Glazing contractors set large panes with a crane. They need a multi-cup vacuum lifter that hangs from one hook, picks a pane up lying flat or standing, tips it between the two, and turns it in its own plane. One operator must do this from outside the pane's sweep. If power, a hose or one vacuum circuit fails, the pane must stay held.

The lifter works outdoors, in rain and dust, on clean, dry glass; take a friction of 0.5. It travels by van and has no mains supply. About 100 will be sold a year.

| Need | Target or limit |
|---|---|
| Payload, flat and upright | 1,200 kg |
| Grip at the low-vacuum alarm (EN 13155) | twice the payload |
| Grip of each of two circuits alone, on building sites (EN 13155) | twice the payload |
| Smallest pane | 3.1 x 1.6 m |
| Tilt | 0 to 90°, in 30 s at most |
| Rotation | held at every quarter turn |
| Height with the pane's long side level, hook eye included | 1.75 m at most |
| Depth from glass to front, upright | 400 mm at most |
| Mass | 220 kg at most |
| Largest piece when taken apart for the van | 1.5 m in length and width |
| Gap between moving parts where a hand can reach | about 25 mm at least |
| Supply | 24 V on board, 640 W at most |
| Lifts on one charge, each with a tilt out and back | 15 |
| Crane hook | needs a 50 mm opening in 20 mm plate |
| Price to the contractor | under €16,000 |

**Design reasoning**

**How much air it takes**

I size the cups on the upright pane, because only friction holds it. Twice 1,200 kg is 23.5 kN, and at a friction of 0.5 the cups must press with 47 kN. About 27° from plumb the weight slides the pane and pulls it off at once, and they need 1.118 times that, 52.6 kN. I set the alarm at -68 kPa and allow for 2 kPa of scatter in its switch, so I need 0.798 m². Eight cups would each have to seal on 356 mm and put 150 kg into every mount. Twelve need 291 mm and carry 100 kg each. I take twelve cups of 300 mm that seal on 292 mm: 4.6 kN each at the alarm, 4.9 kN at -73 kPa. With the alarm at -60 kPa they would hold a plumb pane 2.05 times over, but only 1.83 times at 27°. The pumps start at -73 and stop at -78 kPa; above about 700 m they can't get that deep and run on.

Two long beams with crosspieces would carry them, but beams of 2.5 m don't go in the van without splices. I use six arms from a central frame, two straight and four at 27°. The cups then cover 2,740 x 1,430 mm. Four inner cups stay on the frame. The arms are 60 mm square tube with 4 mm walls, 880 mm long, and slide about 200 mm into 70 mm sockets. A clevis pin holds each arm, and an M8 bolt draws it on to the socket's back wall, so that the 1 mm of play a side doesn't let the cups droop. With a flat pane a straight arm bends at the socket's mouth with 981 N x (655 + 179) mm = 0.82 kN m, or 55 MPa. The bolt sits 140 mm behind the mouth, so this pulls on it with 5.8 kN, or 6.2 with the pane 50 mm off its middle. An M6 at half that distance would take 12.5 kN, close to the yield of class 8.8. The bare 4 mm walls would bend under the bolt with about 390 MPa, beyond S355. So it pulls between two 8 mm plates, which stay under 150 MPa: one is welded on the socket's back, the other, with the thread, inside the arm.

Each cup floats 5 mm on two shoulder screws against springs, to take up glass and frame that aren't quite level.

There are two vacuum circuits, each with its own pump, check valve, 3.5 L tank and alarm switch. One serves the two outer straight and four inner diagonal cups, the other the remaining six. Both sets are centred on the hub, so either grips the pane in balance. The release valves are bistable, so a dead battery releases nothing.

**A frame that is also the tank**

With a flat pane the six cups on one side bend the frame at the hub's axis with 5.1 kN m. I need closed sections there and I need tanks, so the tanks are the cross members: two boxes of 120 x 80 x 3 mm. Together they have a section modulus of about 60,000 mm³ and would carry the whole moment at about 85 MPa. A 4 mm deck in front and a 5 mm back plate tie sockets and tanks together.

At 100 a year the price rules out press tools. The frame is laser-cut plate and sawn stock tube in S355, welded, with the fits reamed afterwards. The bearing housing is the exception. Turned from solid it would start as a 32 kg disc and mostly become swarf, so it is sand-cast in ductile iron.

**Turning by hand**

A motor, gear and brake would cost money and mass, and a centred pane needs little effort to turn. So the operator turns it by two tube handles. Two 32013 taper roller bearings, back to back on a hollow spindle, carry the frame. Their centres are 41 mm apart. The payload overhangs them and puts 11.8 kN x 127.5/41 = 37 kN on the bearing nearer the glass, under a third of its static rating of about 127 kN.

A 16 mm plunger springs into one of four holes in the hub, 76 mm from its axis. A full load 50 mm off centre makes 590 N m, so the pin takes 7.8 kN, or 39 MPa in shear. Pulling it by hand would put fingers between mast and enclosures; oil pulls it instead, on a radio key.

Batteries, pumps and oil pack sit in two enclosures on the turning frame. On the mast, both vacuum circuits would have to cross the joint. This way only two oil lines cross, through a rotary union in the spindle, and no wires.

**Tipping the pane past the mast**

The tilt axis crosses the rotation axis, so turning a centred pane doesn't change the tilt moment. It lies 220 mm from the glass. Upright, the payload makes 2.6 kN m about it, and the turning parts add about 0.2.

A single cylinder beside the mast pushes on a 100 mm lever. Its arm is 97 mm upright, so it must push about 29 kN. An electric screw for that force is far thicker than the space allows. The enclosures sweep behind the cylinder; a 40 mm barrel leaves them about 25 mm. A stock cylinder of 50 mm bore, some 60 mm outside, would run at 200 bar but leave 15 mm, which is a finger trap. So I accept a special: 32 mm bore, 480 bar, 38.6 kN, with 219 MPa of hoop stress in its 4 mm wall. A 130 mm lever would cut the force by about a fifth. But with 200 mm of rod guide that cylinder needs 489 mm between its pins when shut, and there would be 475. The mast would have to grow.

The pump's 0.3 L/min fills the 103 cm³ in 21 s and takes 240 W of hydraulic power. A double counterbalance valve on the barrel holds the pane if a hose bursts.

The cylinder stands 68 mm to the left, so the left tilt bush takes most of the load: 38 kN on 40 x 30 mm, or 32 MPa. The lever's eye I estimate at up to 430 MPa, beyond S355, so it is 450 HB plate. The mast is 65 x 80 x 8 mm tube. Its back left corner sees about 80 MPa from fore-and-aft bending, 55 sideways and 20 in tension. The two oil hoses run inside it and enter through the back wall, to the right of centre.

**Putting it together**

The mast's pin is welded in and longer than the gap between the lugs. One lug is therefore welded to the hub; the other goes on over the pin and is screwed from the hub's back. Then come housing, bearings and lock nut, then the frame, cylinder and eye. Both trays get their vacuum parts on the bench; the power pack, the batteries and the control board go in once the trays are screwed down. Arms, cups and hoses come last. The short screws in lug, arms, rear cover, trays and lids get ribbed lock washers. Four screws open each lid.

**Check against the brief**

- Payload, 1,200 kg: missed for thick panes, otherwise to be tested. Upright, the cylinder gives 3.57 kN m after seal friction, for 2.8 to hold and 3.3 to move with the weight at the glass face; a pane whose middle lies 25 mm behind it adds 0.3. That makes 3.6, so the taller mast must make room for a longer lever. Flat, its arm is only 23 mm and it gives 0.84 pushing and 0.63 pulling; a full load must be picked up within 50 mm of its middle, which asks 0.59. Pulling, that leaves only 0.04 for friction, so the flat arm must grow too. With both circuits the straight arms' M8 bolts take 6.2 kN at most and yield at 3.7 times as much; the diagonal arms' bolts take less. On one circuit a bolt takes up to 10.7 kN, under half its yield, and its plates see up to 260 MPa. Behind them the clevis pins catch the arms after 0.6 mm of play.
- Grip at the alarm: met by the sums. Twelve cups at -68 kPa press with 54.6 kN, which holds the payload 2.32 times plumb, 4.6 times flat and 2.32/1.118 = 2.08 times at the worst, about 27° from plumb. With 2 kPa of scatter in the switch that is 2.01. A pull test must prove the grip.
- One circuit alone: missed, except flat. At -68 kPa it holds 1.16 times the payload plumb, 1.04 at 27° and 2.3 flat; at -73 kPa, 1.25, 1.11 and 2.5. A sling on the turning frame must back up every lift, at any tilt. How it gets round a pane on a stack and off one in its window, with the operator outside the sweep, must still be worked out; until it is proved, the rating must drop to about 600 kg.
- Hold after a failure: missed for a lost vacuum circuit. At -68 kPa the other one holds a full pane only 1.04 times part way through the tilt, so a jolt can drop it; the sling must catch it. For lost power or a burst oil hose, to be tested.
- Smallest pane: met, cups over 2,740 x 1,430 mm.
- Tilt: travel and time met, 90° in 21 s at the slower way; but a full pane hangs about 14° short of plumb, as below.
- Quarter turns: met, four latch holes.
- Height and depth: met, 1,581 and 338 mm; the sliding eye's taller mast must stay within the 1.75 m.
- Mass: about 195 kg estimated, which leaves 25 kg for turning drive, sliding eye, taller mast and sling; to be weighed with them.
- Van: met. Without its arms the lifter is 1,303 x 1,272 mm; a mast that uses up the 1.75 m adds 169 mm and makes it 1,441 mm long.
- Gaps: missed. There are about 25 mm behind the cylinder and from the mast to the gauge rims, but the hoses on the turning arms pass about 13 mm behind the eye, less as the lifter leans, and the mast's foot turns 21 mm from the hub and 11.5 mm from the lugs. As the pane goes flat, the rod's clevis closes right up to the barrel. The heads of the diagonal arms' bolts stand 12 mm behind the rims of the inner cups, and 7 mm once those are pressed in. The hoses must go to the arms' sides and the eye be trimmed until 25 mm stay free at full lean; guards must cover the tilt joint, the clevis and these bolts.
- Supply: to be measured. At full rating the 500 W motor, 96 W of pumps and 43 W of oil valves and contactor make 639 W, with lamps and radio on top; but tilting asks only 240 W of hydraulic power from the motor. If the draw still tops 640 W, the longer lever must serve to lower the oil pressure.
- Fifteen lifts: the motor takes about 75 Wh of a nominal 216; to be tested. Above about 700 m, where the pumps run on at 96 W, the other 141 Wh last them 88 minutes at best, under 6 a lift; longer lifts up there need larger batteries or pumps that draw deeper.
- Operator outside the sweep: met by radio for tilt, latch, grip and release; missed for turning, which is done by hand at the pane's edge or the handles. A self-locking drive on the radio must turn the frame against 590 N m; it adds mass, and must rest while the tilt motor runs. That motor also draws the latch pin, so it must be checked that the pin stays out once the motor stops.
- Rain and dust: not shown. The lids have gaskets and the panel parts are IP65, but the cable ways in the floors are open, to vent and drain, and the charging jack is unrated. The openings need filters and the jack a cap; then both enclosures are to be tested.
- Hook: met, 50 mm in 20 mm plate.
- Price: not costed; quotes for parts and welding must be set against the €16,000 before release. Laser-cut plate, stock tube and tanks that double as beams serve it; the special cylinder, the turning drive and the sliding eye work against it.

Some weak spots are open too. The eye hangs 185 mm in front of the glass, to clear the turning arms, so a full upright pane hangs about 14° off plumb (185 over 741 mm) and must be pushed upright with 2.9 kN, too much by hand. The eye must slide in over a level pane's top edge on a taller mast, with turning locked meanwhile. Within 1.75 m of height it clears panes up to about 1.7 m tall, hardly more than the smallest; taller ones, and every pane on its short side, would still lean. They hang plumb only from an eye above their top edge, so I must take the height limit up with the buyer. The eye's drive also has to be worked out, with a supply of its own, as no wires cross to the mast. With an arm turned up, the hose guides pass 51 mm behind the hook's middle, so a bulky hook block needs a link between. I estimate that the rod buckles at 72 kN, 1.9 times the relief force; that has to be proved. Changing the batteries is a workshop job.

The model below doesn't have these changes yet. I hold it back until sling, turning drive, sliding eye, tilt lever, enclosure openings, the lean of taller panes and finger gaps are done.

design.py (build123d, millimetres) builds the pieces and their assembly, and ends with product, the parts list, where each made piece names the folder of its shop programs. Its other words: bodies: what moves as one, the first standing still; joins: how the copies of a body hold; joints: a tree, each at 0 in the pose drawn; after: joints that move first; holds_by: the pair that keeps a setting, or hand, or load; stops: copies that meet at the end of a range; loops: pins that close a linkage; springs: their two ends; cables: drawn only; order: each copy with the way it comes from, and how far; show: about six seconds of the product at work; stands: false if it is held, hung or bolted down; mounted: what a wall, door or bench holds; carries: the load of its use; yearly: how many are made in a year; spec: the ratings, loads, sizes and flows of such a product; drives: what moves each axis; tools: tool points with their payload. Part 1 of 3:

FILE: design.py
"""Twelve-cup vacuum lifter for glass panes: hydraulic tilt and latch by radio, hand rotation, two vacuum circuits."""
from math import asin, atan2, cos, degrees, hypot, radians, sin, tan

from build123d import *


# Lifter coordinates: x along the straight arms, y up the mast, z from the cup lips toward the operator.
PAYLOAD_KG, VACUUM_BAR = 1200, 0.78
LEAD_IN = 0.5
G18, G18_PITCH = 9.728, 0.907  # ISO 228 G1/8
G14, G14_PITCH = 13.157, 1.337  # ISO 228 G1/4
LOCK_WASHERS = {4: (4.3, 7, 0.5), 5: (5.3, 9, 0.6), 8: (8.4, 13, 0.8), 12: (13, 18, 1)}  # DIN 9250 S by thread: bore, outside, pressed flat

# Cups and their sprung mounts
CUP_D, CUP_PLATE_D = 300, 222
CUP_BACK, CUP_PLATE_T, CUP_KEY = 27, 15, 3  # the rubber keys into a groove in the rim
CUP_WEB, CUP_LIP, CUP_WINDOW_D = 4, 2, 16
TREAD_RADII, TREAD_W, TREAD_H = (22, 44, 66, 104), 10, 3  # friction rings that bear on the glass
CUP_SCREW_PITCH = 93
CUP_SCREWS = [(0, CUP_SCREW_PITCH / 2), (0, -CUP_SCREW_PITCH / 2)]
CUP_PORT = (-56, 66)
CUP_FLOAT, CUP_SPRING_L, CUP_SPRING_D, CUP_SPRING_WIRE = 5, 20, 21, 2
BRACKET_W, BRACKET_L, BRACKET_R = 50, 125, 2
BRACKET_T = 10
BRACKET_Z = CUP_BACK + CUP_SPRING_L
GUIDE_BUSH_D, GUIDE_SEAT_D, GUIDE_BORE, GUIDE_PRESS = 16, 14, 10.3, 0.05

# Arms and sockets
DIAGONAL = 27
STRAIGHTS, DIAGONALS = (0, 180), (DIAGONAL, 180 - DIAGONAL, 180 + DIAGONAL, 360 - DIAGONAL)
STRAIGHT_CUPS, DIAGONAL_CUPS = (744, 1220), (563, 1245)
HUB_HEIGHT = DIAGONAL_CUPS[1] * sin(radians(DIAGONAL)) + CUP_D / 2
ARM_W, SOCKET_W = 60, 70
ARM_L, ARM_WALL, SOCKET_WALL = 880, 4, 4  # stock tubes slide with 1 mm a side, the inner seam removed
TUBE_R = 6  # corner radius of stock tube
ARM_Z = BRACKET_Z + BRACKET_T + ARM_W / 2
SOCKET_BACK = ARM_Z - ARM_W / 2 - SOCKET_WALL  # a bolt draws each arm on to its socket's back wall
ARM_FRONT, SOCKET_Z, SOCKET_FRONT = ARM_Z + ARM_W / 2, SOCKET_BACK + SOCKET_W / 2, SOCKET_BACK + SOCKET_W
STRAIGHT_ROOT, DIAGONAL_ROOT = 70, 200  # inner ends of the sockets
STRAIGHT_MOUTH, DIAGONAL_MOUTH = 565, DIAGONAL_CUPS[0] + BRACKET_W / 2
STRAIGHT_TIP, DIAGONAL_TIP = STRAIGHT_CUPS[1] + BRACKET_W / 2, DIAGONAL_CUPS[1] + BRACKET_W / 2
ARM_PIN_AT, ARM_PIN_HOLE, SOCKET_PIN_HOLE, ARM_BOLT_AT, ARM_BOLT_HOLE = 20, 12.2, 13, 60, 9
BOLT_PLATE_L, BOLT_PLATE_T, SOCKET_PAD_W, ARM_NUT_PLATE_W = 60, 8, 50, 46  # they spread the arm bolt's pull to the tubes' side walls
ARM_CLIP_GROOVE = (10, 1.25)  # DIN 6799 size 10
SHEET, BEND_R = 1.5, 1.5
GUIDE_L, GUIDE_FOOT = 36, 5
ARM_GUIDE, SOCKET_GUIDE = (25, 17, 11.5), (35, 28, 13)  # arch: width, height, outer radius
STRAIGHT_GUIDES, DIAGONAL_GUIDES = (511, 1098), (540, 1001)
CLIP_X, CLIP_DROP = 519, 16

# Centre frame
BODY_L, BODY_H, BAY_W = 900, 450, 388
DECK_T, DECK_R = 4, 3
DECK_FRONT = SOCKET_FRONT + DECK_T
DECK_WINDOW = [(350, 50, 10), (420, 50, 10), (420, 158, 10), (350, 122, 10)]
CABLE_WAY, CABLE_WAY_D, BOSS_WAY_D = (318, 58), 44, 28
DOUBLER_D = 315
DOUBLER_T, PILOT_PLAY = 6, 0.6  # the doubler alone centres the housing
DECK_PLAY, BACK_PLATE_PLAY, KEY_WAY_D, LATCH_WAY_D = 2, 4, 20, 32
RIB_Y, RIB_T = 199, 8
RIB_H, RIB_L = 15, BAY_W - 2
PLATE_T = 5  # back plate and gussets
GUSSET_TIP, GUSSET_REACH = 492, 392
GUSSET_HEEL, GUSSET_LAND, GUSSET_Z = 430, 40, 68
HANDLE_D, HANDLE_W, HANDLE_TOP, HANDLE_R = 25, 400, 327, 52
HANDLE_WALL, HANDLE_Z = 2, 98

# Vacuum tanks of 3.5 L, which are also the frame's cross members
TANK_W, TANK_H, TANK_WALL, TANK_L, TANK_MITRE, TANK_Y = 120, 80, 3, 418, 60, 163
TANK_PORT = (216, 204)
TANK_BOSS_D, TANK_BOSS_H, TANK_HOLE, TANK_BOSS_PLAY = 18, 10, 14, 0.2
TANK_CAP_L, TANK_CAP_W = (TANK_W - TANK_WALL) / cos(radians(TANK_MITRE)), TANK_H - TANK_WALL
BACK_PLATE_QUARTER = [(280, 25, 10), (245, 150, 10), (150, TANK_Y - TANK_W / 2 - 4, 20), (105, TANK_Y - TANK_W / 2 - 4, 10), (94, TANK_Y - TANK_W / 2, 10)]
HANDLE_ROOT = TANK_Y + TANK_W / 2

# Rotation: housing on the frame, spindle on the hub
FLANGE_D, FLANGE_CHAMFER, HUB_D, SPIGOT_D = 218, 6.5, 178, 64
FLANGE_Z = DECK_FRONT + DOUBLER_T
FLANGE_T, HOUSING_D, HOUSING_TAIL, HOUSING_WAIST = 17, 122, 91, 90
BEARING_BORE, BEARING_D, BEARING_W = 65, 100, 23  # ISO 355 32013 X
FRONT_SEAT, REAR_SEAT = 116, 98
JOURNAL_D, SEAT_D = BEARING_BORE + 0.02, BEARING_D - 0.03  # m6 and N7
SEAL_BORE, SEAL_W = 80, 10  # DIN 3760 80 x 100 x 10
FLANGE_BOLT_R, FLANGE_BOLT_ANGLES = 78, (35, 65, 115, 145, 215, 245, 295, 325)
FLANGE_BOLTS = [(FLANGE_BOLT_R * cos(radians(a)), FLANGE_BOLT_R * sin(radians(a))) for a in FLANGE_BOLT_ANGLES]
COVER_T, COVER_BOLT_R, COVER_THREAD_L, COVER_DRILL_L = 3, 55.5, 11, 15
COVER_BOLTS = [(COVER_BOLT_R * cos(radians(a)), COVER_BOLT_R * sin(radians(a))) for a in range(45, 360, 90)]
UNION_D, UNION_FLATS, UNION_PLAY, UNION_PORT_AT = 62, 48, 1, 10  # the cover holds the union by its flats and lets it float
COVER_SEAL = (66, 78)  # foam ring
HOUSING_BACK, HOUSING_FRONT = FLANGE_Z - HOUSING_TAIL, FLANGE_Z + FLANGE_T
HUB_GAP, HUB_T, WELD_PREP, SPIGOT_RELIEF = 2, 22, 4, (61, 3)  # the spigot is threaded M64 x 2
HUB_BACK = HOUSING_FRONT + HUB_GAP
HUB_FRONT = HUB_BACK + HUB_T
SPINDLE_Z, SPINDLE_BORE, SPINDLE_THREAD_L, RELIEF_D, RELIEF_W = 55, 40.5, 18, 62, 4  # M65 x 2 for a GUK 13 nut
LOCK_NUT_W = 16
UNION_THREAD, UNION_THREAD_L, FINE_PITCH = 42, 18, 1.5  # M42 x 1.5
INDEX_R, INDEX_STOPS, PLUNGER_D, PLUNGER_TRAVEL = 76, 4, 16, 12
PLUNGER_THREAD, PLUNGER_BODY_D, PLUNGER_BODY_L = 24, 28, 45  # M24 x 1.5
INDEX_HOLE, INDEX_DEPTH = 16.5, 12  # takes up the scatter of the hole circle
HOSE_SEAT, ELBOW_REACH = 14, 23  # hose ends for ISO 1179 ports G1/8

# Tilt
TILT_RANGE = 90
TILT_PIN_D, LUG_X, LUG_W, LUG_R = 40, 44, 80, 85
TILT_Z, LUG_H, PIN_PLAY, END_PLAY = 220, 100, 0.06, 1  # the end play takes up the scatter of the welded lug
BUSH_D, BUSH_L, BUSH_SEAT_L = 44, 30, 32  # ISO 3547 wrapped bush 40 x 44 x 30 in a blind seat packed with grease
THRUST_WASHER = (24, 42, 1.5)  # ISO 6525
TILT_PIN_L = 2 * (LUG_X + BUSH_SEAT_L - THRUST_WASHER[2]) - END_PLAY
LUG_BOLTS, LUG_BOLT_SEAT, LUG_THREAD_L, LUG_DRILL_L = [(60, 26), (60, -26)], 13, 24, 28  # M12 from the hub's back
LUG_DOWEL, DOWEL_D, DOWEL_L, DOWEL_DEPTH = (56, 0), 10, 32, 14

# Mast and eye
MAST_W, MAST_R, MAST_FOOT, MAST_TOP, FOOT_R, FOOT_KNEE = 65, 10, 35, 683, 25, 19
MAST_DEPTH, MAST_WALL, MAST_BACK = 80, 8, 258  # the turning enclosures pass 31 mm behind, clear of a finger
MAST_Z, MAST_FRONT = MAST_BACK + MAST_DEPTH / 2, MAST_BACK + MAST_DEPTH
FOOT_SOLE = 30  # flat under the tilt pin, so that the rounded edges run out clear of its weld
MAST_HOSE_WAYS, MAST_HOSE_WAY_D, MAST_HOSE_WAY_X = (100, 535), 25, 8  # set off from the cylinder's side, which is stretched most
CAP_T, CAP_CHAMFER = 8, 6
CAP_SPIGOT, CAP_INSET = 4, MAST_WALL + LEAD_IN
CHEEK_T, CHEEK_GAP, CHEEK_TOP, CHEEK_CHAMFER = 12, 22, 789, 4
EYE_T, EYE_BOTTOM, EYE_TOP, EYE_TOP_R, EYE_BOTTOM_R = 20, 701, 866, 30, 13
EYE_W, EYE_Z, EYE_PIN_Y, EYE_PIN_D, HOOK_Y, HOOK_D = 84, 185, 741, 25, 820, 50  # as near the glass as the turning arms let it hang
CHEEK_BACK, CHEEK_KNEE, CHEEK_HEEL, CHEEK_TOE, EYE_STOP_L = EYE_Z - 35, 665, 610, 10, 60
CHEEK_X, EYE_SCREW_HOLE = (CHEEK_GAP + CHEEK_T) / 2, 6.6  # an M6 screw passes through each cheek into the pin
EYE_CORNER = (EYE_W / 2 - EYE_BOTTOM_R, EYE_PIN_Y - EYE_BOTTOM - EYE_BOTTOM_R)
SWING_RANGE = degrees(asin((EYE_PIN_Y - MAST_TOP - CAP_T - EYE_BOTTOM_R) / hypot(*EYE_CORNER)) - atan2(EYE_CORNER[1], EYE_CORNER[0]))

# Tilt cylinder, 32 mm bore
CYLINDER_X, BARREL_D, ROD_D, ROD_PIN_Y, BARREL_PIN_Y = -68, 40, 16, -26, 605
LEVER_L, BARREL_PIN_Z, CLEVIS_PIN_D, EAR_R = 100, 262, 20, 18
EAR_HOLE, ANCHOR_BUSH_L, CLEVIS_PLAY = 22, 20, 0.5  # ISO 3547 wrapped bushes 20 x 22
ROD_GUIDE_L, CYLINDER_PORTS = 200, (-32, -50)
ROD_PIN_Z = TILT_Z + LEVER_L
OPEN_LENGTH = hypot(BARREL_PIN_Y - ROD_PIN_Y, ROD_PIN_Z - BARREL_PIN_Z)
SHUT_LENGTH = hypot(BARREL_PIN_Y - LEVER_L, BARREL_PIN_Z - TILT_Z + ROD_PIN_Y)
STROKE = OPEN_LENGTH - SHUT_LENGTH
CYLINDER_LEAN = degrees(atan2(ROD_PIN_Z - BARREL_PIN_Z, BARREL_PIN_Y - ROD_PIN_Y))
ROD_CLEVIS_W, ROD_CLEVIS_L, BARREL_CLEVIS_W = 31, 35, 42
LEVER_T = 15
LEVER_ROOT_W, LEVER_NECK = 74, 21
EAR_T, ANCHOR_CHIN, ANCHOR_BOTTOM, ANCHOR_SHOULDER, ANCHOR_BROW, ANCHOR_TOP_W = 24, 617, 624, 648, 659, 21
ANCHOR_FRONT, ANCHOR_BEVEL = 320, 12
PIN_HEAD_D, PIN_HEAD_T, PIN_TAIL_D, PIN_TAIL = 25, 2, 18, 3
CLIP_GROOVE, CLIP_GAP = (12, 1.35), 0.3  # DIN 6799 size 12

# Enclosures; places inside are given for the right one
BOX_W, BOX_X = (BODY_L - BAY_W) / 2, (BODY_L + BAY_W) / 4
BOX_DEPTH, LID_LIP, LID_PLAY, CORNER_GAP = 100, 18, 0.5, 0.5
GASKET_W, GASKET_T, GASKET_GAP = 8, 3, 2  # closed-cell foam, squeezed by a third
# The trays' corner slits and reliefs are seal-welded; drawn open
# The lids' lips stand free at the corners, and spring in to the tray under their screws.
TRAY_W, TRAY_H, TRAY_DEPTH = BOX_W - 2 * (SHEET + LID_PLAY), BODY_H - 2 * (SHEET + LID_PLAY), BOX_DEPTH - SHEET - GASKET_GAP
FLOOR, LID_FRONT, SIDE_WALL = DECK_FRONT + SHEET, DECK_FRONT + BOX_DEPTH, BOX_X + TRAY_W / 2
GAUGE, RED_BUTTON, GREEN_BUTTON = (265, 166), (220, 130), (265, 104)
GAUGE_HOLE, PANEL_HOLE = 52.5, 22.3  # IEC 60947-5-1 panel hole
LID_SCREW_X, LID_SCREW_Z = (BOX_X - 80, BOX_X + 80), LID_FRONT - 11
TRAY_SCREWS = [(x, s * y) for x, y in ((218, 50), (434, 122)) for s in (1, -1)]
HOSE_D, END_OUTLET_X, SIDE_OUTLET_Y, INNER_HOSE_Y = 12, 426, 203, -42
OUTLET_H, ELBOW_H, ELBOW_LEAN, HOSE_HOLE, GROMMET_HOLE = 20, 62, 27, 26, 34
MANIFOLD, MANIFOLD_SIZE, MANIFOLD_SPUR = (420, INNER_HOSE_Y / 2), (24, 130, 34), 45
MANIFOLD_PORTS = (MANIFOLD_SPUR, -INNER_HOSE_Y / 2, INNER_HOSE_Y / 2, -MANIFOLD_SPUR)
SENSOR_BLOCK, SENSOR_SIZE, SENSOR_PORTS, LINE_H = (386, 53), (36, 90, 28), (-35, -16, 3, 26), 15
GALLERY_D, HOSE_PORT_D, PORT_THREAD_L = 8.8, 11.8, 7.5
PUMP, VALVE, FILTER = (352, -104), (336, 135), (386, 154)
TEE_AT, TEE_LEG, VENT_Y = 17, 17, -12
TANK_TEE_H, TANK_TEE_LEG = 24, 14
POWER_PACK, CONTACTOR, PLUG_STRIP = (249, -58), (232, 140), (294, 149)
PACK_PORTS = [(40, 9, 28), (40, 0, 46), (40, -9, 64)]  # to the latch and to both sides of the tilt piston
BATTERY_SIZE, BATTERY_GAP, BATTERIES, MAT_T, MAT_HOLE = (94, 151, 65), 8, (247, -61.5), 4, 14
CLAMP_PLAY, CLAMP_LIP, CLAMP_POST_D = 0.6, 14, 7.1
CLAMP_W, CLAMP_L = (size + 2 * (SHEET + CLAMP_PLAY) for size in (BATTERY_SIZE[0], 2 * BATTERY_SIZE[1] + BATTERY_GAP))
CLAMP_TOP = MAT_T + BATTERY_SIZE[2] + SHEET
CHARGER, RECEIVER, AERIAL = (BATTERIES[0], -130), (BATTERIES[0], 20), (385, -62)
BOARD, BOARD_SIZE, BOARD_T, BOARD_R, STANDOFF_L = (256, 143), (108, 94), 1.6, 3, 8
CONTROLS_X = {"sounder": 250, "control breaker": 284, "motor breaker": 318, "main switch": 352, "release": 386}
CONTROLS_H, JACK, SMALL_HOLE = 55, (395, 70), 8.2
HOLES = {  # fixing holes of each unit about its own middle
    "manifold": [(0, 6), (0, -6)], "sensor block": [(-13, -26), (13, 13)], "valve": [(20, 14), (-20, -14)],
    "filter": [(18, 0), (-18, 0)], "pump": [(x, y) for x in (36, -36) for y in (-42, -100)],
    "power pack": [(x, y) for x in (42.5, -42.5) for y in (60, -60)], "contactor": [(0, 32), (0, -32)],
    "plug strip": [(0, 52), (0, -52)], "clamp": [(16, 0), (-16, 0)], "module": [(0, 46), (0, -46)],
    "board": [(x, y) for x in (49, -49) for y in (42, -42)],
}
SOCKETS = {  # keyed sockets of the board (left) and the plug strip (right)
    -1: {"switch": (302, 114), "pump": (302, 128), "valve": (302, 142), "release": (302, 157), "supply": (300, 172), "pump switch": (290, 182),
         "red": (228, 182), "sounder": (248, 182), "green": (276, 182), "loom": (270, 104), "radio": (226, 104)},
    1: {"switch": (302, 114), "pump": (302, 128), "valve": (302, 142), "release": (302, 156), "green": (302, 170),
        "loom": (286, 114), "pump switch": (286, 128), "oil valves": (286, 142), "contactor": (286, 156), "red": (286, 184)},
}

UP = (Align.CENTER, Align.CENTER, Align.MIN)
CUT = Mode.SUBTRACT
SIDES = (1, -1)


def polar(angle, along, across=0):
    """A place beside the arm that points at this angle."""
    a = radians(angle)
    return along * cos(a) - across * sin(a), along * sin(a) + across * cos(a)


def fixings(unit, middle, side):
    return [(side * middle[0] + x, middle[1] + y) for x, y in HOLES[unit]]


def short_studs(side):
    units = [("pump", PUMP), ("valve", VALVE), ("filter", FILTER)]
    if side == 1:
        units += [("contactor", CONTACTOR), ("plug strip", PLUG_STRIP), ("power pack", POWER_PACK)]
    return [p for unit, middle in units for p in fixings(unit, middle, side)]


def long_studs(side):
    return fixings("manifold", MANIFOLD, side) + fixings("sensor block", SENSOR_BLOCK, side)


def outline(corners, plane=Plane.XY):
    """A polygon; a third number rounds that corner."""
    with BuildSketch(plane) as sketch:
        Polygon(*[c[:2] for c in corners], align=None)
        for corner in corners:
            if len(corner) == 3:
                fillet(sketch.vertices().sort_by_distance((*corner[:2], 0))[0], corner[2])
    return sketch.sketch


def tangent(point, radius, hand):
    """Where a line from the point touches a circle about the origin."""
    far = hypot(*point)
    return polar(degrees(atan2(point[1], point[0])), radius**2 / far, hand * radius * (1 - (radius / far) ** 2) ** 0.5)


def rod(d, start, end, mode=Mode.ADD):
    run = Vector(end) - Vector(start)
    with Locations(Plane(origin=start, z_dir=run)):
        Cylinder(d / 2, run.length, align=UP, mode=mode)


def block(x, y, z, mode=Mode.ADD):
    with Locations((x[0], y[0], z[0])):
        Box(x[1] - x[0], y[1] - y[0], z[1] - z[0], align=Align.MIN, mode=mode)


def hexagon(across_flats, z):
    with BuildSketch(Plane.XY.offset(z)) as sketch:
        RegularPolygon(across_flats / 2, 6, major_radius=False)
    return sketch.sketch


def rims(part, *circles):
    """The circular edges about z of these diameters and heights."""
    return [e for e in part.edges().filter_by(GeomType.CIRCLE) for d, z in circles
            if abs(2 * e.radius - d) < 1e-4 and (e.arc_center - Vector(0, 0, z)).length < 1e-4]


# ---------------------------------------------------------------- cups and arms

def cup_key(z):
    """Section of the groove in the plate's rim, and of the rubber that fills it."""
    with BuildSketch(Plane.XZ) as key:
        with Locations((CUP_PLATE_D / 2, z)):
            Rectangle(CUP_KEY, CUP_KEY, align=(Align.MAX, Align.CENTER))
    return key.sketch


def make_cup_plate():
    with BuildPart() as plate:
        with BuildSketch():
            Circle(CUP_PLATE_D / 2)
        extrude(amount=CUP_PLATE_T)
        revolve(cup_key(CUP_PLATE_T / 2), Axis.Z, mode=CUT)
        with Locations(*CUP_SCREWS):
            Hole(8 / 2)
        with Locations(CUP_PORT):
            Hole(G14 / 2)
    return plate.part


def cup_face():
    """Half section of the seal's glass side, from the rim to the axis."""
    rim, heel, seat = CUP_D / 2, CUP_PLATE_D / 2, CUP_BACK - CUP_PLATE_T
    return [(rim, 0), (rim - 2 * CUP_LIP, 0), (heel + seat, seat), (heel + 2 * CUP_WEB, seat),
            (heel + CUP_WEB, seat - CUP_WEB), (0, seat - CUP_WEB)]


def make_cup_seal():
    heel, seat = CUP_PLATE_D / 2, CUP_BACK - CUP_PLATE_T
    with BuildPart() as seal:
        back = [(0, seat), (heel, seat), (heel, CUP_BACK), (heel + CUP_LIP, CUP_BACK), (CUP_D / 2, CUP_LIP)]
        revolve(outline(back + cup_face(), Plane.XZ), Axis.Z)
        revolve(cup_key(seat + CUP_PLATE_T / 2), Axis.Z)
        with BuildSketch(Plane.XY.offset(seat - CUP_WEB)):
            for radius in reversed(TREAD_RADII):
                Circle(radius + TREAD_W / 2)
                Circle(radius - TREAD_W / 2, mode=CUT)
            for angle in (0, 60, 120):  # air channels
                Rectangle(CUP_PLATE_D, TREAD_W / 2, rotation=angle, mode=CUT)
        extrude(amount=-TREAD_H)
        with GridLocations(2 * abs(CUP_PORT[0]), 2 * CUP_PORT[1], 2, 2):  # one seal suits ports of either hand
            Hole(CUP_WINDOW_D / 2)
    return seal.part


def make_cup_bracket():
    with BuildPart() as bracket:
        with BuildSketch():
            RectangleRounded(BRACKET_W, BRACKET_L, BRACKET_R)
        extrude(amount=BRACKET_T)
        with Locations(*CUP_SCREWS):
            Hole(GUIDE_SEAT_D / 2)
    return bracket.part


def make_socket_bracket():
    with BuildPart() as bracket:
        add(make_cup_bracket())
        with Locations((0, 0, SOCKET_BACK - BRACKET_Z)):  # the socket's bed keeps all cups level
            Box(BRACKET_W, SOCKET_W + 2 * LEAD_IN, BRACKET_T, align=UP, mode=CUT)
    return bracket.part


def make_guide_bush():
    sleeve, seat_d, seat_l = CUP_SPRING_L - CUP_FLOAT, GUIDE_SEAT_D + GUIDE_PRESS, BRACKET_T - LEAD_IN
    with BuildPart() as bush:
        rod(GUIDE_BUSH_D, (0, 0, -sleeve), (0, 0, 0))
        Cylinder(seat_d / 2, seat_l, align=UP)
        Hole(GUIDE_BORE / 2)
        chamfer(rims(bush, (GUIDE_BUSH_D, -sleeve), (seat_d, seat_l), (GUIDE_BORE, seat_l)), LEAD_IN)
    return bush.part


def make_cup_spring():
    with BuildPart() as spring:
        Cylinder(CUP_SPRING_D / 2, CUP_SPRING_L, align=UP)
        Hole(CUP_SPRING_D / 2 - CUP_SPRING_WIRE)
    return spring.part


def box_section(w, h, wall, r, plane=Plane.YZ):
    with BuildSketch(plane) as sketch:
        RectangleRounded(w, h, r)
        RectangleRounded(w - 2 * wall, h - 2 * wall, r - wall, mode=CUT)
    return sketch.sketch


def make_arm():
    with BuildPart() as arm:
        extrude(box_section(ARM_W, ARM_W, ARM_WALL, TUBE_R), ARM_L)
        with Locations(Plane.XZ * Pos(ARM_PIN_AT, 0)):
            Hole(ARM_PIN_HOLE / 2)
        rod(ARM_BOLT_HOLE, (ARM_BOLT_AT, 0, 0), (ARM_BOLT_AT, 0, -ARM_W), CUT)
    return arm.part


def arm_socket(root, mouth, tip):
    arm_root = tip - ARM_L - root
    with BuildPart() as socket:
        extrude(box_section(SOCKET_W, SOCKET_W, SOCKET_WALL, TUBE_R), mouth - root)
        with Locations(Plane.XZ * Pos(arm_root + ARM_PIN_AT, ARM_Z - SOCKET_Z)):
            Hole(SOCKET_PIN_HOLE / 2)
        rod(ARM_BOLT_HOLE, (arm_root + ARM_BOLT_AT, 0, 0), (arm_root + ARM_BOLT_AT, 0, -SOCKET_W), CUT)
    return socket.part


def make_straight_socket():
    clip_x, clip_z = CLIP_X - STRAIGHT_ROOT, ARM_FRONT - CLIP_DROP - SOCKET_Z
    with BuildPart() as socket:
        add(arm_socket(STRAIGHT_ROOT, STRAIGHT_MOUTH, STRAIGHT_TIP))
        rod(4, (clip_x, -SOCKET_W, clip_z), (clip_x, SOCKET_W, clip_z), CUT)  # M4 for the hose clip on either side
    return socket.part


def make_diagonal_socket():
    return arm_socket(DIAGONAL_ROOT, DIAGONAL_MOUTH, DIAGONAL_TIP)


def bolt_plate(width, hole):
    with BuildPart() as plate:
        Box(BOLT_PLATE_L, width, BOLT_PLATE_T, align=UP)
        Hole(hole / 2)
    return plate.part


def make_socket_pad():
    return bolt_plate(SOCKET_PAD_W, ARM_BOLT_HOLE)


def make_arm_nut_plate():
    return bolt_plate(ARM_NUT_PLATE_W, 8)  # M8


def saddle(width, height, radius):
    wall, toe = width / 2, width / 2 + GUIDE_FOOT
    outside = [(toe, SHEET), (wall, SHEET, BEND_R), (wall, height, radius)]
    inside = [(wall - SHEET, height - SHEET, radius - SHEET), (wall - SHEET, 0, BEND_R + SHEET), (toe, 0)]
    half = inside + outside
    with BuildPart() as guide:
        extrude(outline(half + [(-c[0], *c[1:]) for c in reversed(half)], Plane.YZ), GUIDE_L / 2, both=True)
    return guide.part


def make_arm_guide():
    return saddle(*ARM_GUIDE)


def make_socket_guide():
    return saddle(*SOCKET_GUIDE)


# ---------------------------------------------------------------- centre frame

def housing_way(play):
    """The opening for the housing's tail and the latch beside it."""
    with BuildSketch() as opening:
        Circle((HOUSING_D + play) / 2)
        with Locations((0, INDEX_R / 2)):
            SlotCenterToCenter(INDEX_R, LATCH_WAY_D, rotation=90)
    return opening.sketch


def make_deck():
    with BuildPart() as deck:
        with BuildSketch():
            RectangleRounded(2 * SIDE_WALL, BODY_H, DECK_R)
        extrude(amount=DECK_T)
        for sx in SIDES:
            for sy in SIDES:
                extrude(outline([(sx * x, sy * y, r) for x, y, r in DECK_WINDOW]), DECK_T, both=True, mode=CUT)
        extrude(housing_way(DECK_PLAY), DECK_T, mode=CUT)
        with Locations(*FLANGE_BOLTS):
            Hole(11 / 2)
        with GridLocations(2 * CABLE_WAY[0], 2 * CABLE_WAY[1], 2, 2):
            Hole(CABLE_WAY_D / 2)
        with Locations(*[(s * TANK_PORT[0], -s * TANK_PORT[1]) for s in SIDES]):
            Hole(BOSS_WAY_D / 2)
        with Locations(*[(s * x, y) for s in SIDES for x, y in TRAY_SCREWS]):
            Hole(4 / 2)
    return deck.part


def make_doubler():
    with BuildPart() as doubler:
        with BuildSketch():
            Circle(DOUBLER_D / 2)
        extrude(amount=DOUBLER_T)
        extrude(housing_way(PILOT_PLAY), DOUBLER_T, mode=CUT)
        with Locations(*FLANGE_BOLTS):
            Hole(11 / 2)
    return doubler.part


def make_back_plate():
    upper = BACK_PLATE_QUARTER + [(-x, y, r) for x, y, r in reversed(BACK_PLATE_QUARTER)]
    with BuildPart() as plate:
        extrude(outline(upper + [(-x, -y, r) for x, y, r in upper]), PLATE_T, dir=(0, 0, 1))
        extrude(housing_way(BACK_PLATE_PLAY), PLATE_T, mode=CUT)
        with Locations(*FLANGE_BOLTS):  # the flange screws and their key pass here
            Hole(KEY_WAY_D / 2)
    return plate.part


def make_gusset():
    side = SOCKET_W / 2
    corners = [(GUSSET_HEEL, side), (GUSSET_TIP, side), polar(DIAGONAL, GUSSET_REACH, -side), polar(DIAGONAL, GUSSET_REACH - GUSSET_LAND, -side)]
    with BuildPart() as gusset:
        extrude(outline([(x - GUSSET_HEEL, y - side) for x, y in corners]), PLATE_T / 2, both=True)
    return gusset.part


def make_rib():
    with BuildPart() as rib:
        Box(RIB_L, RIB_T, RIB_H)
    return rib.part


def make_handle():
    x, y = (HANDLE_W - HANDLE_D) / 2, HANDLE_TOP - HANDLE_D / 2 - HANDLE_ROOT
    with BuildPart() as handle:
        with BuildLine() as path:
            FilletPolyline((x, 0), (x, y), (-x, y), (-x, 0), radius=HANDLE_R)
        with BuildSketch(Plane(origin=(x, 0, 0), z_dir=(0, 1, 0))):
            Circle(HANDLE_D / 2)
            Circle(HANDLE_D / 2 - HANDLE_WALL, mode=CUT)
        sweep(path=path.wire())
    return handle.part


def make_tank():
    slant, boss_y = TANK_W / 2 * tan(radians(TANK_MITRE)), TANK_PORT[1] - TANK_Y
    with BuildPart() as tank:
        extrude(box_section(TANK_W, TANK_H, TANK_WALL, TUBE_R), TANK_L, both=True)
        for s in SIDES:
            mitre = Plane(origin=(s * TANK_L / 2, 0, 0), z_dir=(s * TANK_W / 2, -slant, 0))
            split(bisect_by=mitre, keep=Keep.BOTTOM)
        rod(TANK_HOLE, (-TANK_PORT[0], boss_y, 0), (-TANK_PORT[0], boss_y, TANK_H), CUT)
        rod(TANK_HOLE, (0, boss_y, 0), (0, boss_y, -TANK_H), CUT)
    return tank.part


def make_tank_cap():
    with BuildPart() as cap:
        with BuildSketch():
            RectangleRounded(TANK_CAP_L, TANK_CAP_W, TUBE_R)
        extrude(amount=TANK_WALL)
    return cap.part


def make_tank_boss():
    spigot = TANK_HOLE - TANK_BOSS_PLAY
    with BuildPart() as boss:
        Cylinder(TANK_BOSS_D / 2, TANK_BOSS_H, align=UP)
        rod(spigot, (0, 0, -TANK_WALL), (0, 0, 0))
        Hole(G18 / 2)
        chamfer(rims(boss, (TANK_BOSS_D, TANK_BOSS_H), (spigot, -TANK_WALL)), LEAD_IN)
    return boss.part


# ---------------------------------------------------------------- rotation joint

def make_bearing_housing():
    with BuildPart() as housing:
        Cylinder(FLANGE_D / 2, FLANGE_T, align=UP)
        rod(HOUSING_D, (0, 0, -HOUSING_TAIL), (0, 0, 0))
        Hole(HOUSING_WAIST / 2)
        rod(SEAT_D, (0, 0, FRONT_SEAT - FLANGE_Z), (0, 0, FLANGE_T), CUT)
        rod(SEAT_D, (0, 0, -HOUSING_TAIL), (0, 0, REAR_SEAT - FLANGE_Z), CUT)
        chamfer(rims(housing, (FLANGE_D, FLANGE_T)), FLANGE_CHAMFER)
        chamfer(rims(housing, (SEAT_D, FLANGE_T), (SEAT_D, -HOUSING_TAIL), (HOUSING_D, -HOUSING_TAIL)), 2 * LEAD_IN)
        with Locations(*FLANGE_BOLTS):
            Hole(10 / 2)
        with Locations((0, INDEX_R)):
            Hole(PLUNGER_THREAD / 2)
        with Locations(*[(x, y, -HOUSING_TAIL) for x, y in COVER_BOLTS]):
            Hole(5 / 2, COVER_THREAD_L)
            Hole(4.2 / 2, COVER_DRILL_L)
    return housing.part


def make_spindle():
    shoulder, seat, top = FRONT_SEAT + BEARING_W - SPINDLE_Z, HUB_BACK - SPINDLE_Z, HUB_FRONT - SPINDLE_Z
    journal, spigot = SPINDLE_THREAD_L + RELIEF_W, seat + SPIGOT_RELIEF[1]
    with BuildPart() as spindle:
        Cylinder(BEARING_BORE / 2, SPINDLE_THREAD_L, align=UP)
        rod(RELIEF_D, (0, 0, SPINDLE_THREAD_L), (0, 0, journal))
        rod(JOURNAL_D, (0, 0, journal), (0, 0, shoulder))
        rod(SEAL_BORE, (0, 0, shoulder), (0, 0, seat))
        rod(SPIGOT_RELIEF[0], (0, 0, seat), (0, 0, spigot))
        rod(SPIGOT_D, (0, 0, spigot), (0, 0, top))
        Hole(SPINDLE_BORE / 2)
        Hole(UNION_THREAD / 2, UNION_THREAD_L)
        chamfer(rims(spindle, (BEARING_BORE, 0), (SEAL_BORE, shoulder), (SPINDLE_BORE, top)), 3 * LEAD_IN)
        chamfer(rims(spindle, (SPIGOT_D, top)), WELD_PREP)
    return spindle.part


def make_hub_disc():
    with BuildPart() as disc:
        Cylinder(HUB_D / 2, HUB_T, align=UP)
        Hole(SPIGOT_D / 2)
        chamfer(disc.edges().filter_by(GeomType.CIRCLE), LEAD_IN)
        with Locations(Rot(180, 0, 0)):
            with PolarLocations(INDEX_R, INDEX_STOPS):
                CounterSinkHole(INDEX_HOLE / 2, INDEX_HOLE / 2 + LEAD_IN, INDEX_DEPTH, 90)
            with Locations(*LUG_BOLTS):
                CounterBoreHole(13.5 / 2, 20 / 2, LUG_BOLT_SEAT)
        with Locations(LUG_DOWEL):
            Hole(DOWEL_D / 2)
    return disc.part


def union_section(play=0):
    with BuildSketch() as flatted:
        Circle(UNION_D / 2 + play)
        Rectangle(UNION_FLATS + 2 * play, 2 * UNION_D, mode=Mode.INTERSECT)
    return flatted.sketch


def make_rear_cover():
    with BuildPart() as cover:
        with BuildSketch():
            Circle(HOUSING_D / 2 + COVER_T)
        extrude(amount=COVER_T)
        extrude(union_section(UNION_PLAY), COVER_T, mode=CUT)
        with Locations(*COVER_BOLTS):
            Hole(5.5 / 2)
    return cover.part


def make_cover_seal():
    return ring(*COVER_SEAL, GASKET_T)


# ---------------------------------------------------------------- tilt joint, mast and eye
# Plates that stand across the tilt axis are drawn flat: their x is the lifter's z, their z the lifter's -x.

def make_lug():
    with BuildPart() as lug:
        with BuildSketch():
            Rectangle(LUG_R, LUG_W, align=(Align.MIN, Align.CENTER))
            with Locations((-LUG_X, 0)):
                Circle(LUG_R, mode=Mode.INTERSECT)
        extrude(amount=LUG_H)
        with Locations(Plane(origin=(0, 0, TILT_Z - HUB_FRONT), z_dir=(-1, 0, 0))):
            CounterSinkHole(BUSH_D / 2, BUSH_D / 2 + LEAD_IN, BUSH_SEAT_L, 90)
    return lug.part


def make_bolted_lug():
    with BuildPart() as lug:
        add(make_lug())
        with Locations(*[(x - LUG_X, y) for x, y in LUG_BOLTS]):
            Hole(12 / 2, LUG_THREAD_L)
            Hole(10.2 / 2, LUG_DRILL_L)
        with Locations((LUG_DOWEL[0] - LUG_X, LUG_DOWEL[1])):
            Hole(DOWEL_D / 2, DOWEL_DEPTH)
    return lug.part


def make_lever():
    root = HUB_FRONT + LUG_H - ROD_PIN_Z
    low, high = (root, -LEVER_ROOT_W / 2 - ROD_PIN_Y), (root, LEVER_ROOT_W / 2 - ROD_PIN_Y)
    with BuildPart() as lever:
        extrude(outline([low, tangent(low, EAR_R, 1), (0, EAR_R), (-LEVER_NECK, EAR_R, EAR_R), high]), LEVER_T / 2, both=True)
        Cylinder(EAR_R, LEVER_T)
        Hole(EAR_HOLE / 2)
    return lever.part


def foot_corners():
    """The crank's outline: chin, knee, front and back of the tube's seat, nape, throat."""
    knee, back = (MAST_FRONT - TILT_Z, FOOT_KNEE), (MAST_BACK - TILT_Z, MAST_FOOT)
    return [(FOOT_SOLE, -FOOT_R), knee, (knee[0], MAST_FOOT), back, tangent(back, FOOT_R, 1), (0, -FOOT_R)]


def make_mast_foot():
    chin, knee, front = (Vector(*p) for p in foot_corners()[:3])
    with BuildPart() as foot:
        extrude(outline(foot_corners()), MAST_W / 2, both=True)
        Cylinder(FOOT_R, MAST_W)
        for start, end in ((chin, knee), (knee, front)):  # the tube's corner radius runs on down the crank
            with BuildSketch(Plane(origin=start, x_dir=(0, 0, 1), z_dir=end - start)):
                Rectangle(MAST_W + 2, 2 * MAST_R)
                RectangleRounded(MAST_W, MAST_W, MAST_R, align=(Align.CENTER, Align.MAX), mode=CUT)
            extrude(amount=2 * MAST_DEPTH, both=True, mode=CUT)
        Hole(TILT_PIN_D / 2)
        chamfer(rims(foot, *[(TILT_PIN_D, s * MAST_W / 2) for s in SIDES]), WELD_PREP)
    return foot.part


def plain_pin(d, length):
    with BuildPart() as pin:
        Cylinder((d - PIN_PLAY) / 2, length)
        chamfer(pin.edges().filter_by(GeomType.CIRCLE), 2 * LEAD_IN)
    return pin.part


def make_tilt_pin():
    return plain_pin(TILT_PIN_D, TILT_PIN_L)


def make_eye_pin():
    with BuildPart() as pin:
        add(plain_pin(EYE_PIN_D, CHEEK_GAP + 2 * CHEEK_T))
        with Locations(Plane.YZ * Pos(0, CHEEK_X), Plane.YZ * Pos(0, -CHEEK_X)):
            Hole(6 / 2)
    return pin.part


def clevis_pin(grip):
    d, groove = CLEVIS_PIN_D - PIN_PLAY, grip + CLIP_GAP
    tip = groove + CLIP_GROOVE[1] + PIN_TAIL
    with BuildPart() as pin:
        rod(PIN_HEAD_D, (0, 0, -PIN_HEAD_T), (0, 0, 0))
        Cylinder(d / 2, groove, align=UP)
        Cylinder(CLIP_GROOVE[0] / 2, tip, align=UP)
        rod(PIN_TAIL_D, (0, 0, tip - PIN_TAIL), (0, 0, tip))
        chamfer(rims(pin, (PIN_TAIL_D, tip), (d, groove), (PIN_HEAD_D, -PIN_HEAD_T)), LEAD_IN)
    return pin.part


def make_rod_pin():
    return clevis_pin(ROD_CLEVIS_W)


def make_barrel_pin():
    return clevis_pin(BARREL_CLEVIS_W)


def make_mast():
    with BuildPart() as mast:
        extrude(box_section(MAST_W, MAST_DEPTH, MAST_WALL, MAST_R, Plane.XZ), MAST_TOP - MAST_FOOT, dir=(0, 1, 0))
        for y in MAST_HOSE_WAYS:
            rod(MAST_HOSE_WAY_D, (MAST_HOSE_WAY_X, y - MAST_FOOT, 0), (MAST_HOSE_WAY_X, y - MAST_FOOT, -MAST_DEPTH), CUT)
    return mast.part


def make_mast_cap():
    with BuildPart() as cap:
        with BuildSketch():
            RectangleRounded(MAST_W, MAST_DEPTH, MAST_R)
        extrude(amount=CAP_T)
        chamfer(cap.edges().group_by(Axis.Z)[-1], CAP_CHAMFER)
        with BuildSketch():
            RectangleRounded(MAST_W - 2 * CAP_INSET, MAST_DEPTH - 2 * CAP_INSET, MAST_R - CAP_INSET)
        extrude(amount=-CAP_SPIGOT)
    return cap.part


def anchor_side():
    front = ANCHOR_FRONT - BARREL_PIN_Z
    chin, brow, top = (y - BARREL_PIN_Y for y in (ANCHOR_CHIN, ANCHOR_BROW, MAST_TOP))
    with BuildSketch() as side:
        add(outline([(-EAR_R, 0), (EAR_R, 0), (EAR_R, chin, 11), (front, chin), (front, brow), (front - ANCHOR_BEVEL, top), (-EAR_R, top)]))
        Circle(EAR_R)
    return side.sketch


def make_cylinder_anchor():
    front, root = ANCHOR_FRONT - BARREL_PIN_Z, CYLINDER_X + MAST_W / 2
    bottom, shoulder, top = (y - BARREL_PIN_Y for y in (ANCHOR_BOTTOM, ANCHOR_SHOULDER, MAST_TOP))
    with BuildPart() as anchor:
        extrude(Pos(0, 0, root) * anchor_side(), EAR_T / 2 - root, dir=(0, 0, 1))
        block((-front, front), (-front, bottom), (root, -EAR_T / 2), CUT)
        extrude(outline([(shoulder, EAR_T / 2), (top, EAR_T / 2), (top, root + ANCHOR_TOP_W)], Plane.YZ), front, both=True, mode=CUT)
        Hole(EAR_HOLE / 2)
    return anchor.part


def cheek_corners():
    """About the eye pin, from the heel round the mast's cap to the toe, the top and the knee."""
    seat = MAST_TOP + CAP_T
    corners = [(MAST_BACK, CHEEK_HEEL), (MAST_BACK, seat, CAP_CHAMFER), (MAST_FRONT - MAST_R, seat), (MAST_FRONT - MAST_R, seat + CHEEK_TOE),
               (MAST_BACK - CHEEK_TOE, CHEEK_TOP, EYE_BOTTOM_R), (CHEEK_BACK, CHEEK_TOP, EYE_BOTTOM_R),
               (CHEEK_BACK, CHEEK_KNEE, EYE_TOP_R), (MAST_BACK - CHEEK_TOE, CHEEK_HEEL)]
    return [(c[0] - EYE_Z, c[1] - EYE_PIN_Y, *c[2:]) for c in corners]


def cheek_brow():
    """The chamfer's run: up the cheek's front and along its top, and clear of its other edges."""
    heel, _, _, toe, crest, top, *_ = cheek_corners()
    low, back = heel[1] - CHEEK_TOE, top[0] - CHEEK_TOE
    return outline([(toe[0], low), toe, crest, (back, top[1]), (back, low)])


def make_left_cheek():
    with BuildPart() as cheek:
        extrude(cheek_brow(), CHEEK_T / 2, both=True)
        chamfer(cheek.edges().group_by(Axis.Z)[-1], CHEEK_CHAMFER)
        extrude(outline(cheek_corners()), CHEEK_T / 2, both=True, mode=Mode.INTERSECT)
        Hole(EYE_PIN_D / 2)
        rod(EYE_SCREW_HOLE, (0, 0, 0), (CHEEK_BACK - EYE_Z, 0, 0), CUT)
    return cheek.part


def make_cheek():
    with BuildPart() as cheek:
        mirror(make_left_cheek(), Plane.XY)
    return cheek.part


def make_eye_stop():
    with BuildPart() as stop:
        Box(CHEEK_GAP, CHEEK_T, EYE_STOP_L)
    return stop.part


def make_lifting_eye():
    x, low, high = EYE_W / 2, EYE_BOTTOM - EYE_PIN_Y, EYE_TOP - EYE_PIN_Y
    with BuildPart() as eye:
        extrude(outline([(-x, low, EYE_BOTTOM_R), (x, low, EYE_BOTTOM_R), (x, high, EYE_TOP_R), (-x, high, EYE_TOP_R)]), EYE_T / 2, both=True)
        Hole(EYE_PIN_D / 2)
        with Locations((0, HOOK_Y - EYE_PIN_Y)):
            Hole(HOOK_D / 2)
    return eye.part


# ---------------------------------------------------------------- enclosures

def channel(width, depth, plane):
    """The section of a folded sheet channel that lies on its back."""
    out, inner = width / 2, width / 2 - SHEET
    return outline([(-out, depth), (-out, 0, BEND_R + SHEET), (out, 0, BEND_R + SHEET), (out, depth),
                    (inner, depth), (inner, SHEET, BEND_R), (-inner, SHEET, BEND_R), (-inner, depth)], plane)


def pan(width, length, depth):
    """A folded pan; the long walls lap the short ones above a corner relief."""
    bend = BEND_R + SHEET
    with BuildPart() as folded:
        extrude(channel(width, depth, Plane.XZ), length / 2 - bend, both=True)
        extrude(channel(length, depth, Plane.YZ), width / 2 - bend, both=True)
        with BuildSketch(Plane.XY.offset(bend + SHEET)):
            with GridLocations(width - SHEET, 0, 2, 1):
                Rectangle(SHEET, length)
            with GridLocations(0, length - SHEET, 1, 2):
                Rectangle(width - 2 * (SHEET + CORNER_GAP), SHEET)
        extrude(amount=depth - bend - SHEET)
    return folded.part


def pierced_pan(width, length, depth, holes):
    """Holes are (diameter, x, y, z) on the pan's outside."""
    with BuildPart() as part:
        add(pan(width, length, depth))
        for d, x, y, z in holes:
            inward = Vector(0, 0, 1) if z == 0 else Vector(-x, 0, 0) if abs(abs(x) - width / 2) < 1e-6 else Vector(0, -y, 0)
            rod(d, (x, y, z), Vector(x, y, z) + inward.normalized() * SHEET, CUT)
    return part.part


def tray_holes(side):
    end, wall = TRAY_H / 2, side * SIDE_WALL
    holes = [(4, x, y, 0) for x, y in short_studs(side) + long_studs(side)]
    holes += [(5, side * x, y, 0) for x, y in TRAY_SCREWS]
    holes += [(TANK_BOSS_D + 2, side * TANK_PORT[0], -side * TANK_PORT[1], 0)]
    holes += [(HOSE_HOLE, wall, y, SHEET + OUTLET_H) for y in (0, INNER_HOSE_Y)]
    for s in SIDES:
        holes += [(GROMMET_HOLE, side * CABLE_WAY[0], s * CABLE_WAY[1], 0)]
        holes += [(PANEL_HOLE, side * END_OUTLET_X, s * end, SHEET + OUTLET_H), (PANEL_HOLE, wall, s * SIDE_OUTLET_Y, SHEET + ELBOW_H)]
        holes += [(5.4, side * x, s * end, LID_SCREW_Z - DECK_FRONT) for x in LID_SCREW_X]
    holes += [(PANEL_HOLE, side * x, end, SHEET + CONTROLS_H) for name, x in CONTROLS_X.items() if side == -1 or name == "release"]
    if side == -1:
        holes += [(4.2, x, y, 0) for x, y in fixings("board", BOARD, side)] + [(CLAMP_POST_D, x, y, 0) for x, y in fixings("clamp", BATTERIES, side)]
        holes += [(SMALL_HOLE, -JACK[0], -end, SHEET + JACK[1]), (SMALL_HOLE, -AERIAL[0], AERIAL[1], 0)]
    return [(d, x - side * BOX_X, y, z) for d, x, y, z in holes]


def lid_holes(side):
    """The lid lies face down in its own coordinates."""
    holes = [(GAUGE_HOLE, *GAUGE, 0), (PANEL_HOLE, *RED_BUTTON, 0), (PANEL_HOLE, *GREEN_BUTTON, 0)]
    holes += [(5, x, s * BODY_H / 2, LID_FRONT - LID_SCREW_Z) for x in LID_SCREW_X for s in SIDES]
    return [(d, side * (BOX_X - x), y, z) for d, x, y, z in holes]


def make_right_tray():
    return pierced_pan(TRAY_W, TRAY_H, TRAY_DEPTH, tray_holes(1))


def make_left_tray():
    return pierced_pan(TRAY_W, TRAY_H, TRAY_DEPTH, tray_holes(-1))


def make_right_lid():
    return pierced_pan(BOX_W, BODY_H, LID_LIP, lid_holes(1))


def make_left_lid():
    return pierced_pan(BOX_W, BODY_H, LID_LIP, lid_holes(-1))


def make_lid_gasket():
    with BuildPart() as gasket:
        with BuildSketch():
            Rectangle(TRAY_W, TRAY_H)
            Rectangle(TRAY_W - 2 * GASKET_W, TRAY_H - 2 * GASKET_W, mode=CUT)
        extrude(amount=GASKET_T)
    return gasket.part


def clamp_holes():
    """The clamp lies face down in its own coordinates."""
    studs = [(4, -x, y + module[1] - BATTERIES[1], 0) for module in (CHARGER, RECEIVER) for x, y in HOLES["module"]]
    return [(4.5, -x, y, 0) for x, y in HOLES["clamp"]] + studs


def make_battery_clamp():
    return pierced_pan(CLAMP_W, CLAMP_L, CLAMP_LIP, clamp_holes())


def make_battery_mat():
    heads = [(BATTERIES[0] - x, y - BATTERIES[1]) for x, y in TRAY_SCREWS[:2]]
    with BuildPart() as mat:
        Box(BATTERY_SIZE[0], 2 * BATTERY_SIZE[1] + BATTERY_GAP, MAT_T, align=UP)
        with Locations(*heads):
            Hole(MAT_HOLE / 2)
        with Locations(*HOLES["clamp"]):  # the standoffs locate the mat
            Hole(CLAMP_POST_D / 2)
    return mat.part

def make_manifold():
    """Two separate galleries, one for each circuit, each with an inlet and three outlets."""
    w, length, h = MANIFOLD_SIZE
    with BuildPart() as manifold:
        Box(w, length, h, align=UP)
        for s in SIDES:
            end, port = s * length / 2, s * MANIFOLD_PORTS[1]
            rod(GALLERY_D, (0, end, OUTLET_H), (0, port, OUTLET_H), CUT)
            rod(G18, (0, end, OUTLET_H), (0, end - s * PORT_THREAD_L, OUTLET_H), CUT)
            rod(HOSE_PORT_D, (w / 2, port, OUTLET_H), (-HOSE_PORT_D / 2, port, OUTLET_H), CUT)
            rod(G14, (w / 2, port, OUTLET_H), (w / 2 - PORT_THREAD_L, port, OUTLET_H), CUT)
        with Locations(*[(0, y, h) for y in MANIFOLD_PORTS]):
            Hole(GALLERY_D / 2, h - OUTLET_H - 1)
            Hole(G18 / 2, PORT_THREAD_L)
        with Locations(*HOLES["manifold"]):
            Hole(4.5 / 2)
    return manifold.part


def make_sensor_block():
    w, length, h = SENSOR_SIZE
    with BuildPart() as sensor_block:
        Box(w, length, h, align=UP)
        rod(GALLERY_D, (0, length / 2, LINE_H), (0, SENSOR_PORTS[0] - 1, LINE_H), CUT)
        with Locations(Plane(origin=(0, SENSOR_PORTS[0] - 1, LINE_H), z_dir=(0, -1, 0))):
            Cone(GALLERY_D / 2, 0, 0.3 * GALLERY_D, align=UP, mode=CUT)
        rod(G18, (0, length / 2, LINE_H), (0, length / 2 - PORT_THREAD_L, LINE_H), CUT)
        with Locations(*[(0, y, h) for y in SENSOR_PORTS]):
            Hole(GALLERY_D / 2, h - LINE_H - 1)
            Hole(G18 / 2, PORT_THREAD_L)
        with Locations(*HOLES["sensor block"]):
            Hole(4.5 / 2)
    return sensor_block.part


def make_control_board():
    with BuildPart() as board:
        with BuildSketch():
            RectangleRounded(*BOARD_SIZE, BOARD_R)
        extrude(amount=BOARD_T)
        with Locations(*HOLES["board"]):
            Hole(3.2 / 2)
    return board.part


# ---------------------------------------------------------------- bought units, to their catalogue sizes

def turned(*half_section):
    with BuildPart() as part:
        revolve(outline(half_section, Plane.XZ), Axis.Z)
    return part.part


def make_cylinder_barrel():
    nose = ROD_CLEVIS_L - SHUT_LENGTH
    gland = nose + ROD_GUIDE_L
    with BuildPart() as barrel:
        rod(2 * EAR_R, (-25, 0, 0), (25, 0, 0))
        block((-25, 25), (-37, 0), (-EAR_R, EAR_R))
        rod(49, (0, -37, 0), (0, 20, 0), Mode.INTERSECT)
        block((-EAR_T / 2 - CLEVIS_PLAY, EAR_T / 2 + CLEVIS_PLAY), (-24, 20), (-30, 30), CUT)
        block((BARREL_CLEVIS_W / 2, 30), (-14, 20), (-30, 30), CUT)
        block((-30, -BARREL_CLEVIS_W / 2), (-14, 20), (-30, 30), CUT)
        rod(CLEVIS_PIN_D, (-30, 0, 0), (30, 0, 0), CUT)
        rod(BARREL_D, (0, -37, 0), (0, nose + 4, 0))
        rod(26, (0, nose + 4, 0), (0, nose, 0))  # wiper cap
        rod(52, (0, -177, 0), (0, -186, 0))  # pipe collar
        block((-18, 18), (-72, -40), (-60, -12))  # counterbalance valves
        rod(6, (14, -72, -17), (14, gland + 10, -17))  # feed pipe to the rod side
        block((6, 19), (gland, gland + 16), (-22, -12))
        for z in CYLINDER_PORTS:
            rod(G18, (0, -40, z), (0, -48, z), CUT)
        rod(32, (0, -42, 0), (0, gland, 0), CUT)
        rod(ROD_D + 0.1, (0, gland, 0), (0, nose, 0), CUT)
    return barrel.part


def make_cylinder_rod():
    half, piston = ROD_CLEVIS_W / 2, STROKE + ROD_CLEVIS_L + ROD_GUIDE_L
    with BuildPart() as ram:
        rod(ROD_CLEVIS_W, (-half, 0, 0), (half, 0, 0))
        extrude(outline([(-half, 0), (half, 0), (half, ROD_CLEVIS_L, 6), (-half, ROD_CLEVIS_L, 6)]), half, both=True)
        block((-LEVER_T / 2 - CLEVIS_PLAY, LEVER_T / 2 + CLEVIS_PLAY), (-20, 22), (-20, 20), CUT)
        rod(CLEVIS_PIN_D, (-20, 0, 0), (20, 0, 0), CUT)
        rod(ROD_D, (0, ROD_CLEVIS_L, 0), (0, piston, 0))
        rod(31.9, (0, piston, 0), (0, piston + 50, 0))
    return ram.part


def make_bearing_cup():
    return turned((43.5, 0), (49, 0), (50, 1), (50, 17.5), (48.5, 17.5))


def make_bearing_cone():
    with BuildPart() as cone:
        revolve(outline([(32.5, 0), (38.5, 0), (38.5, 2), (42, 19), (43, 19), (43, 23), (33.5, 23), (32.5, 22)], Plane.XZ), Axis.Z)
        with PolarLocations(0, 24):
            with Locations(Plane(origin=(40.6, 0, 2), z_dir=(0.26, 0, 1))):
                Cone(3.25, 3.64, 16, align=UP)
    return cone.part


def make_shaft_seal():
    return turned((50, 0), (50, SEAL_W), (41, SEAL_W), (41, 5), (40, 3), (40, 2), (43, 1), (43, 8), (48, 8), (48, 0))


def make_lock_nut():
    with BuildPart() as nut:
        revolve(outline([(32.5, 0), (42.5, 0), (42.5, 0.7 * LOCK_NUT_W), (39.5, LOCK_NUT_W), (32.5, LOCK_NUT_W)], Plane.XZ), Axis.Z)
        with PolarLocations(42.5, 4):
            Box(6, 7, 2 * LOCK_NUT_W, mode=CUT)
    return nut.part


def make_union_shaft():
    with BuildPart() as shaft:
        Cylinder(UNION_THREAD / 2, 14, align=UP)
        extrude(hexagon(46, 0), -4)
        rod(24, (0, 0, -33), (0, 0, -4))
        rod(30, (0, 0, -15), (0, 0, -11))
        extrude(hexagon(12, -33), 8, mode=CUT)
        with Locations(*[(s * UNION_PORT_AT, 0, 14) for s in SIDES]):
            Hole(G18 / 2, 8)
    return shaft.part


def make_union_housing():
    with BuildPart() as housing:
        extrude(Pos(0, 0, -33) * union_section(), 22)
        rod(80, (0, 0, -11), (0, 0, -5))
        Hole(24.06 / 2)
        rod(30.4, (0, 0, -15.05), (0, 0, -10.95), CUT)
        with Locations(*[Plane.YZ * Pos(s * UNION_PORT_AT, -25, UNION_FLATS / 2) for s in SIDES]):
            Hole(G18 / 2, 8)
    return housing.part


def make_plunger_body():
    with BuildPart() as body:
        Cylinder(PLUNGER_THREAD / 2, FLANGE_T, align=UP)
        rod(PLUNGER_BODY_D, (0, 0, 10 - PLUNGER_BODY_L), (0, 0, 0))
        extrude(hexagon(19, -PLUNGER_BODY_L), 10)
        rod(PLUNGER_D + PIN_PLAY, (0, 0, -5), (0, 0, FLANGE_T), CUT)
        rod(20, (0, 0, -13 - PLUNGER_TRAVEL), (0, 0, -5), CUT)
        rod(G18, (0, 0, -PLUNGER_BODY_L), (0, 0, 8 - PLUNGER_BODY_L), CUT)
    return body.part


def make_plunger():
    tip = FLANGE_T + PLUNGER_TRAVEL
    with BuildPart() as plunger:
        rod(19.9, (0, 0, -13), (0, 0, -5))
        rod(PLUNGER_D, (0, 0, -5), (0, 0, tip))
        chamfer(rims(plunger, (PLUNGER_D, tip)), 2 * LEAD_IN)
    return plunger.part


def make_oil_hose_end():
    with BuildPart() as end:
        rod(G18, (0, 0, -7), (0, 0, 28))
        extrude(hexagon(14, 0), 7)
        rod(6, (0, 0, HOSE_SEAT), (0, 0, 28), CUT)
        Hole(1)
    return end.part


def make_oil_hose_elbow():
    with BuildPart() as elbow:
        rod(G18, (0, 0, -7), (0, 0, 0))
        extrude(hexagon(14, 0), 7)
        Cylinder(3.5, ELBOW_REACH, align=UP)
        rod(8.5, (-4, 0, ELBOW_REACH), (24, 0, ELBOW_REACH))
        rod(6, (HOSE_SEAT, 0, ELBOW_REACH), (24, 0, ELBOW_REACH), CUT)
        rod(2, (0, 0, -7), (0, 0, ELBOW_REACH), CUT)
        rod(2.5, (-2, 0, ELBOW_REACH), (24, 0, ELBOW_REACH), CUT)
    return elbow.part
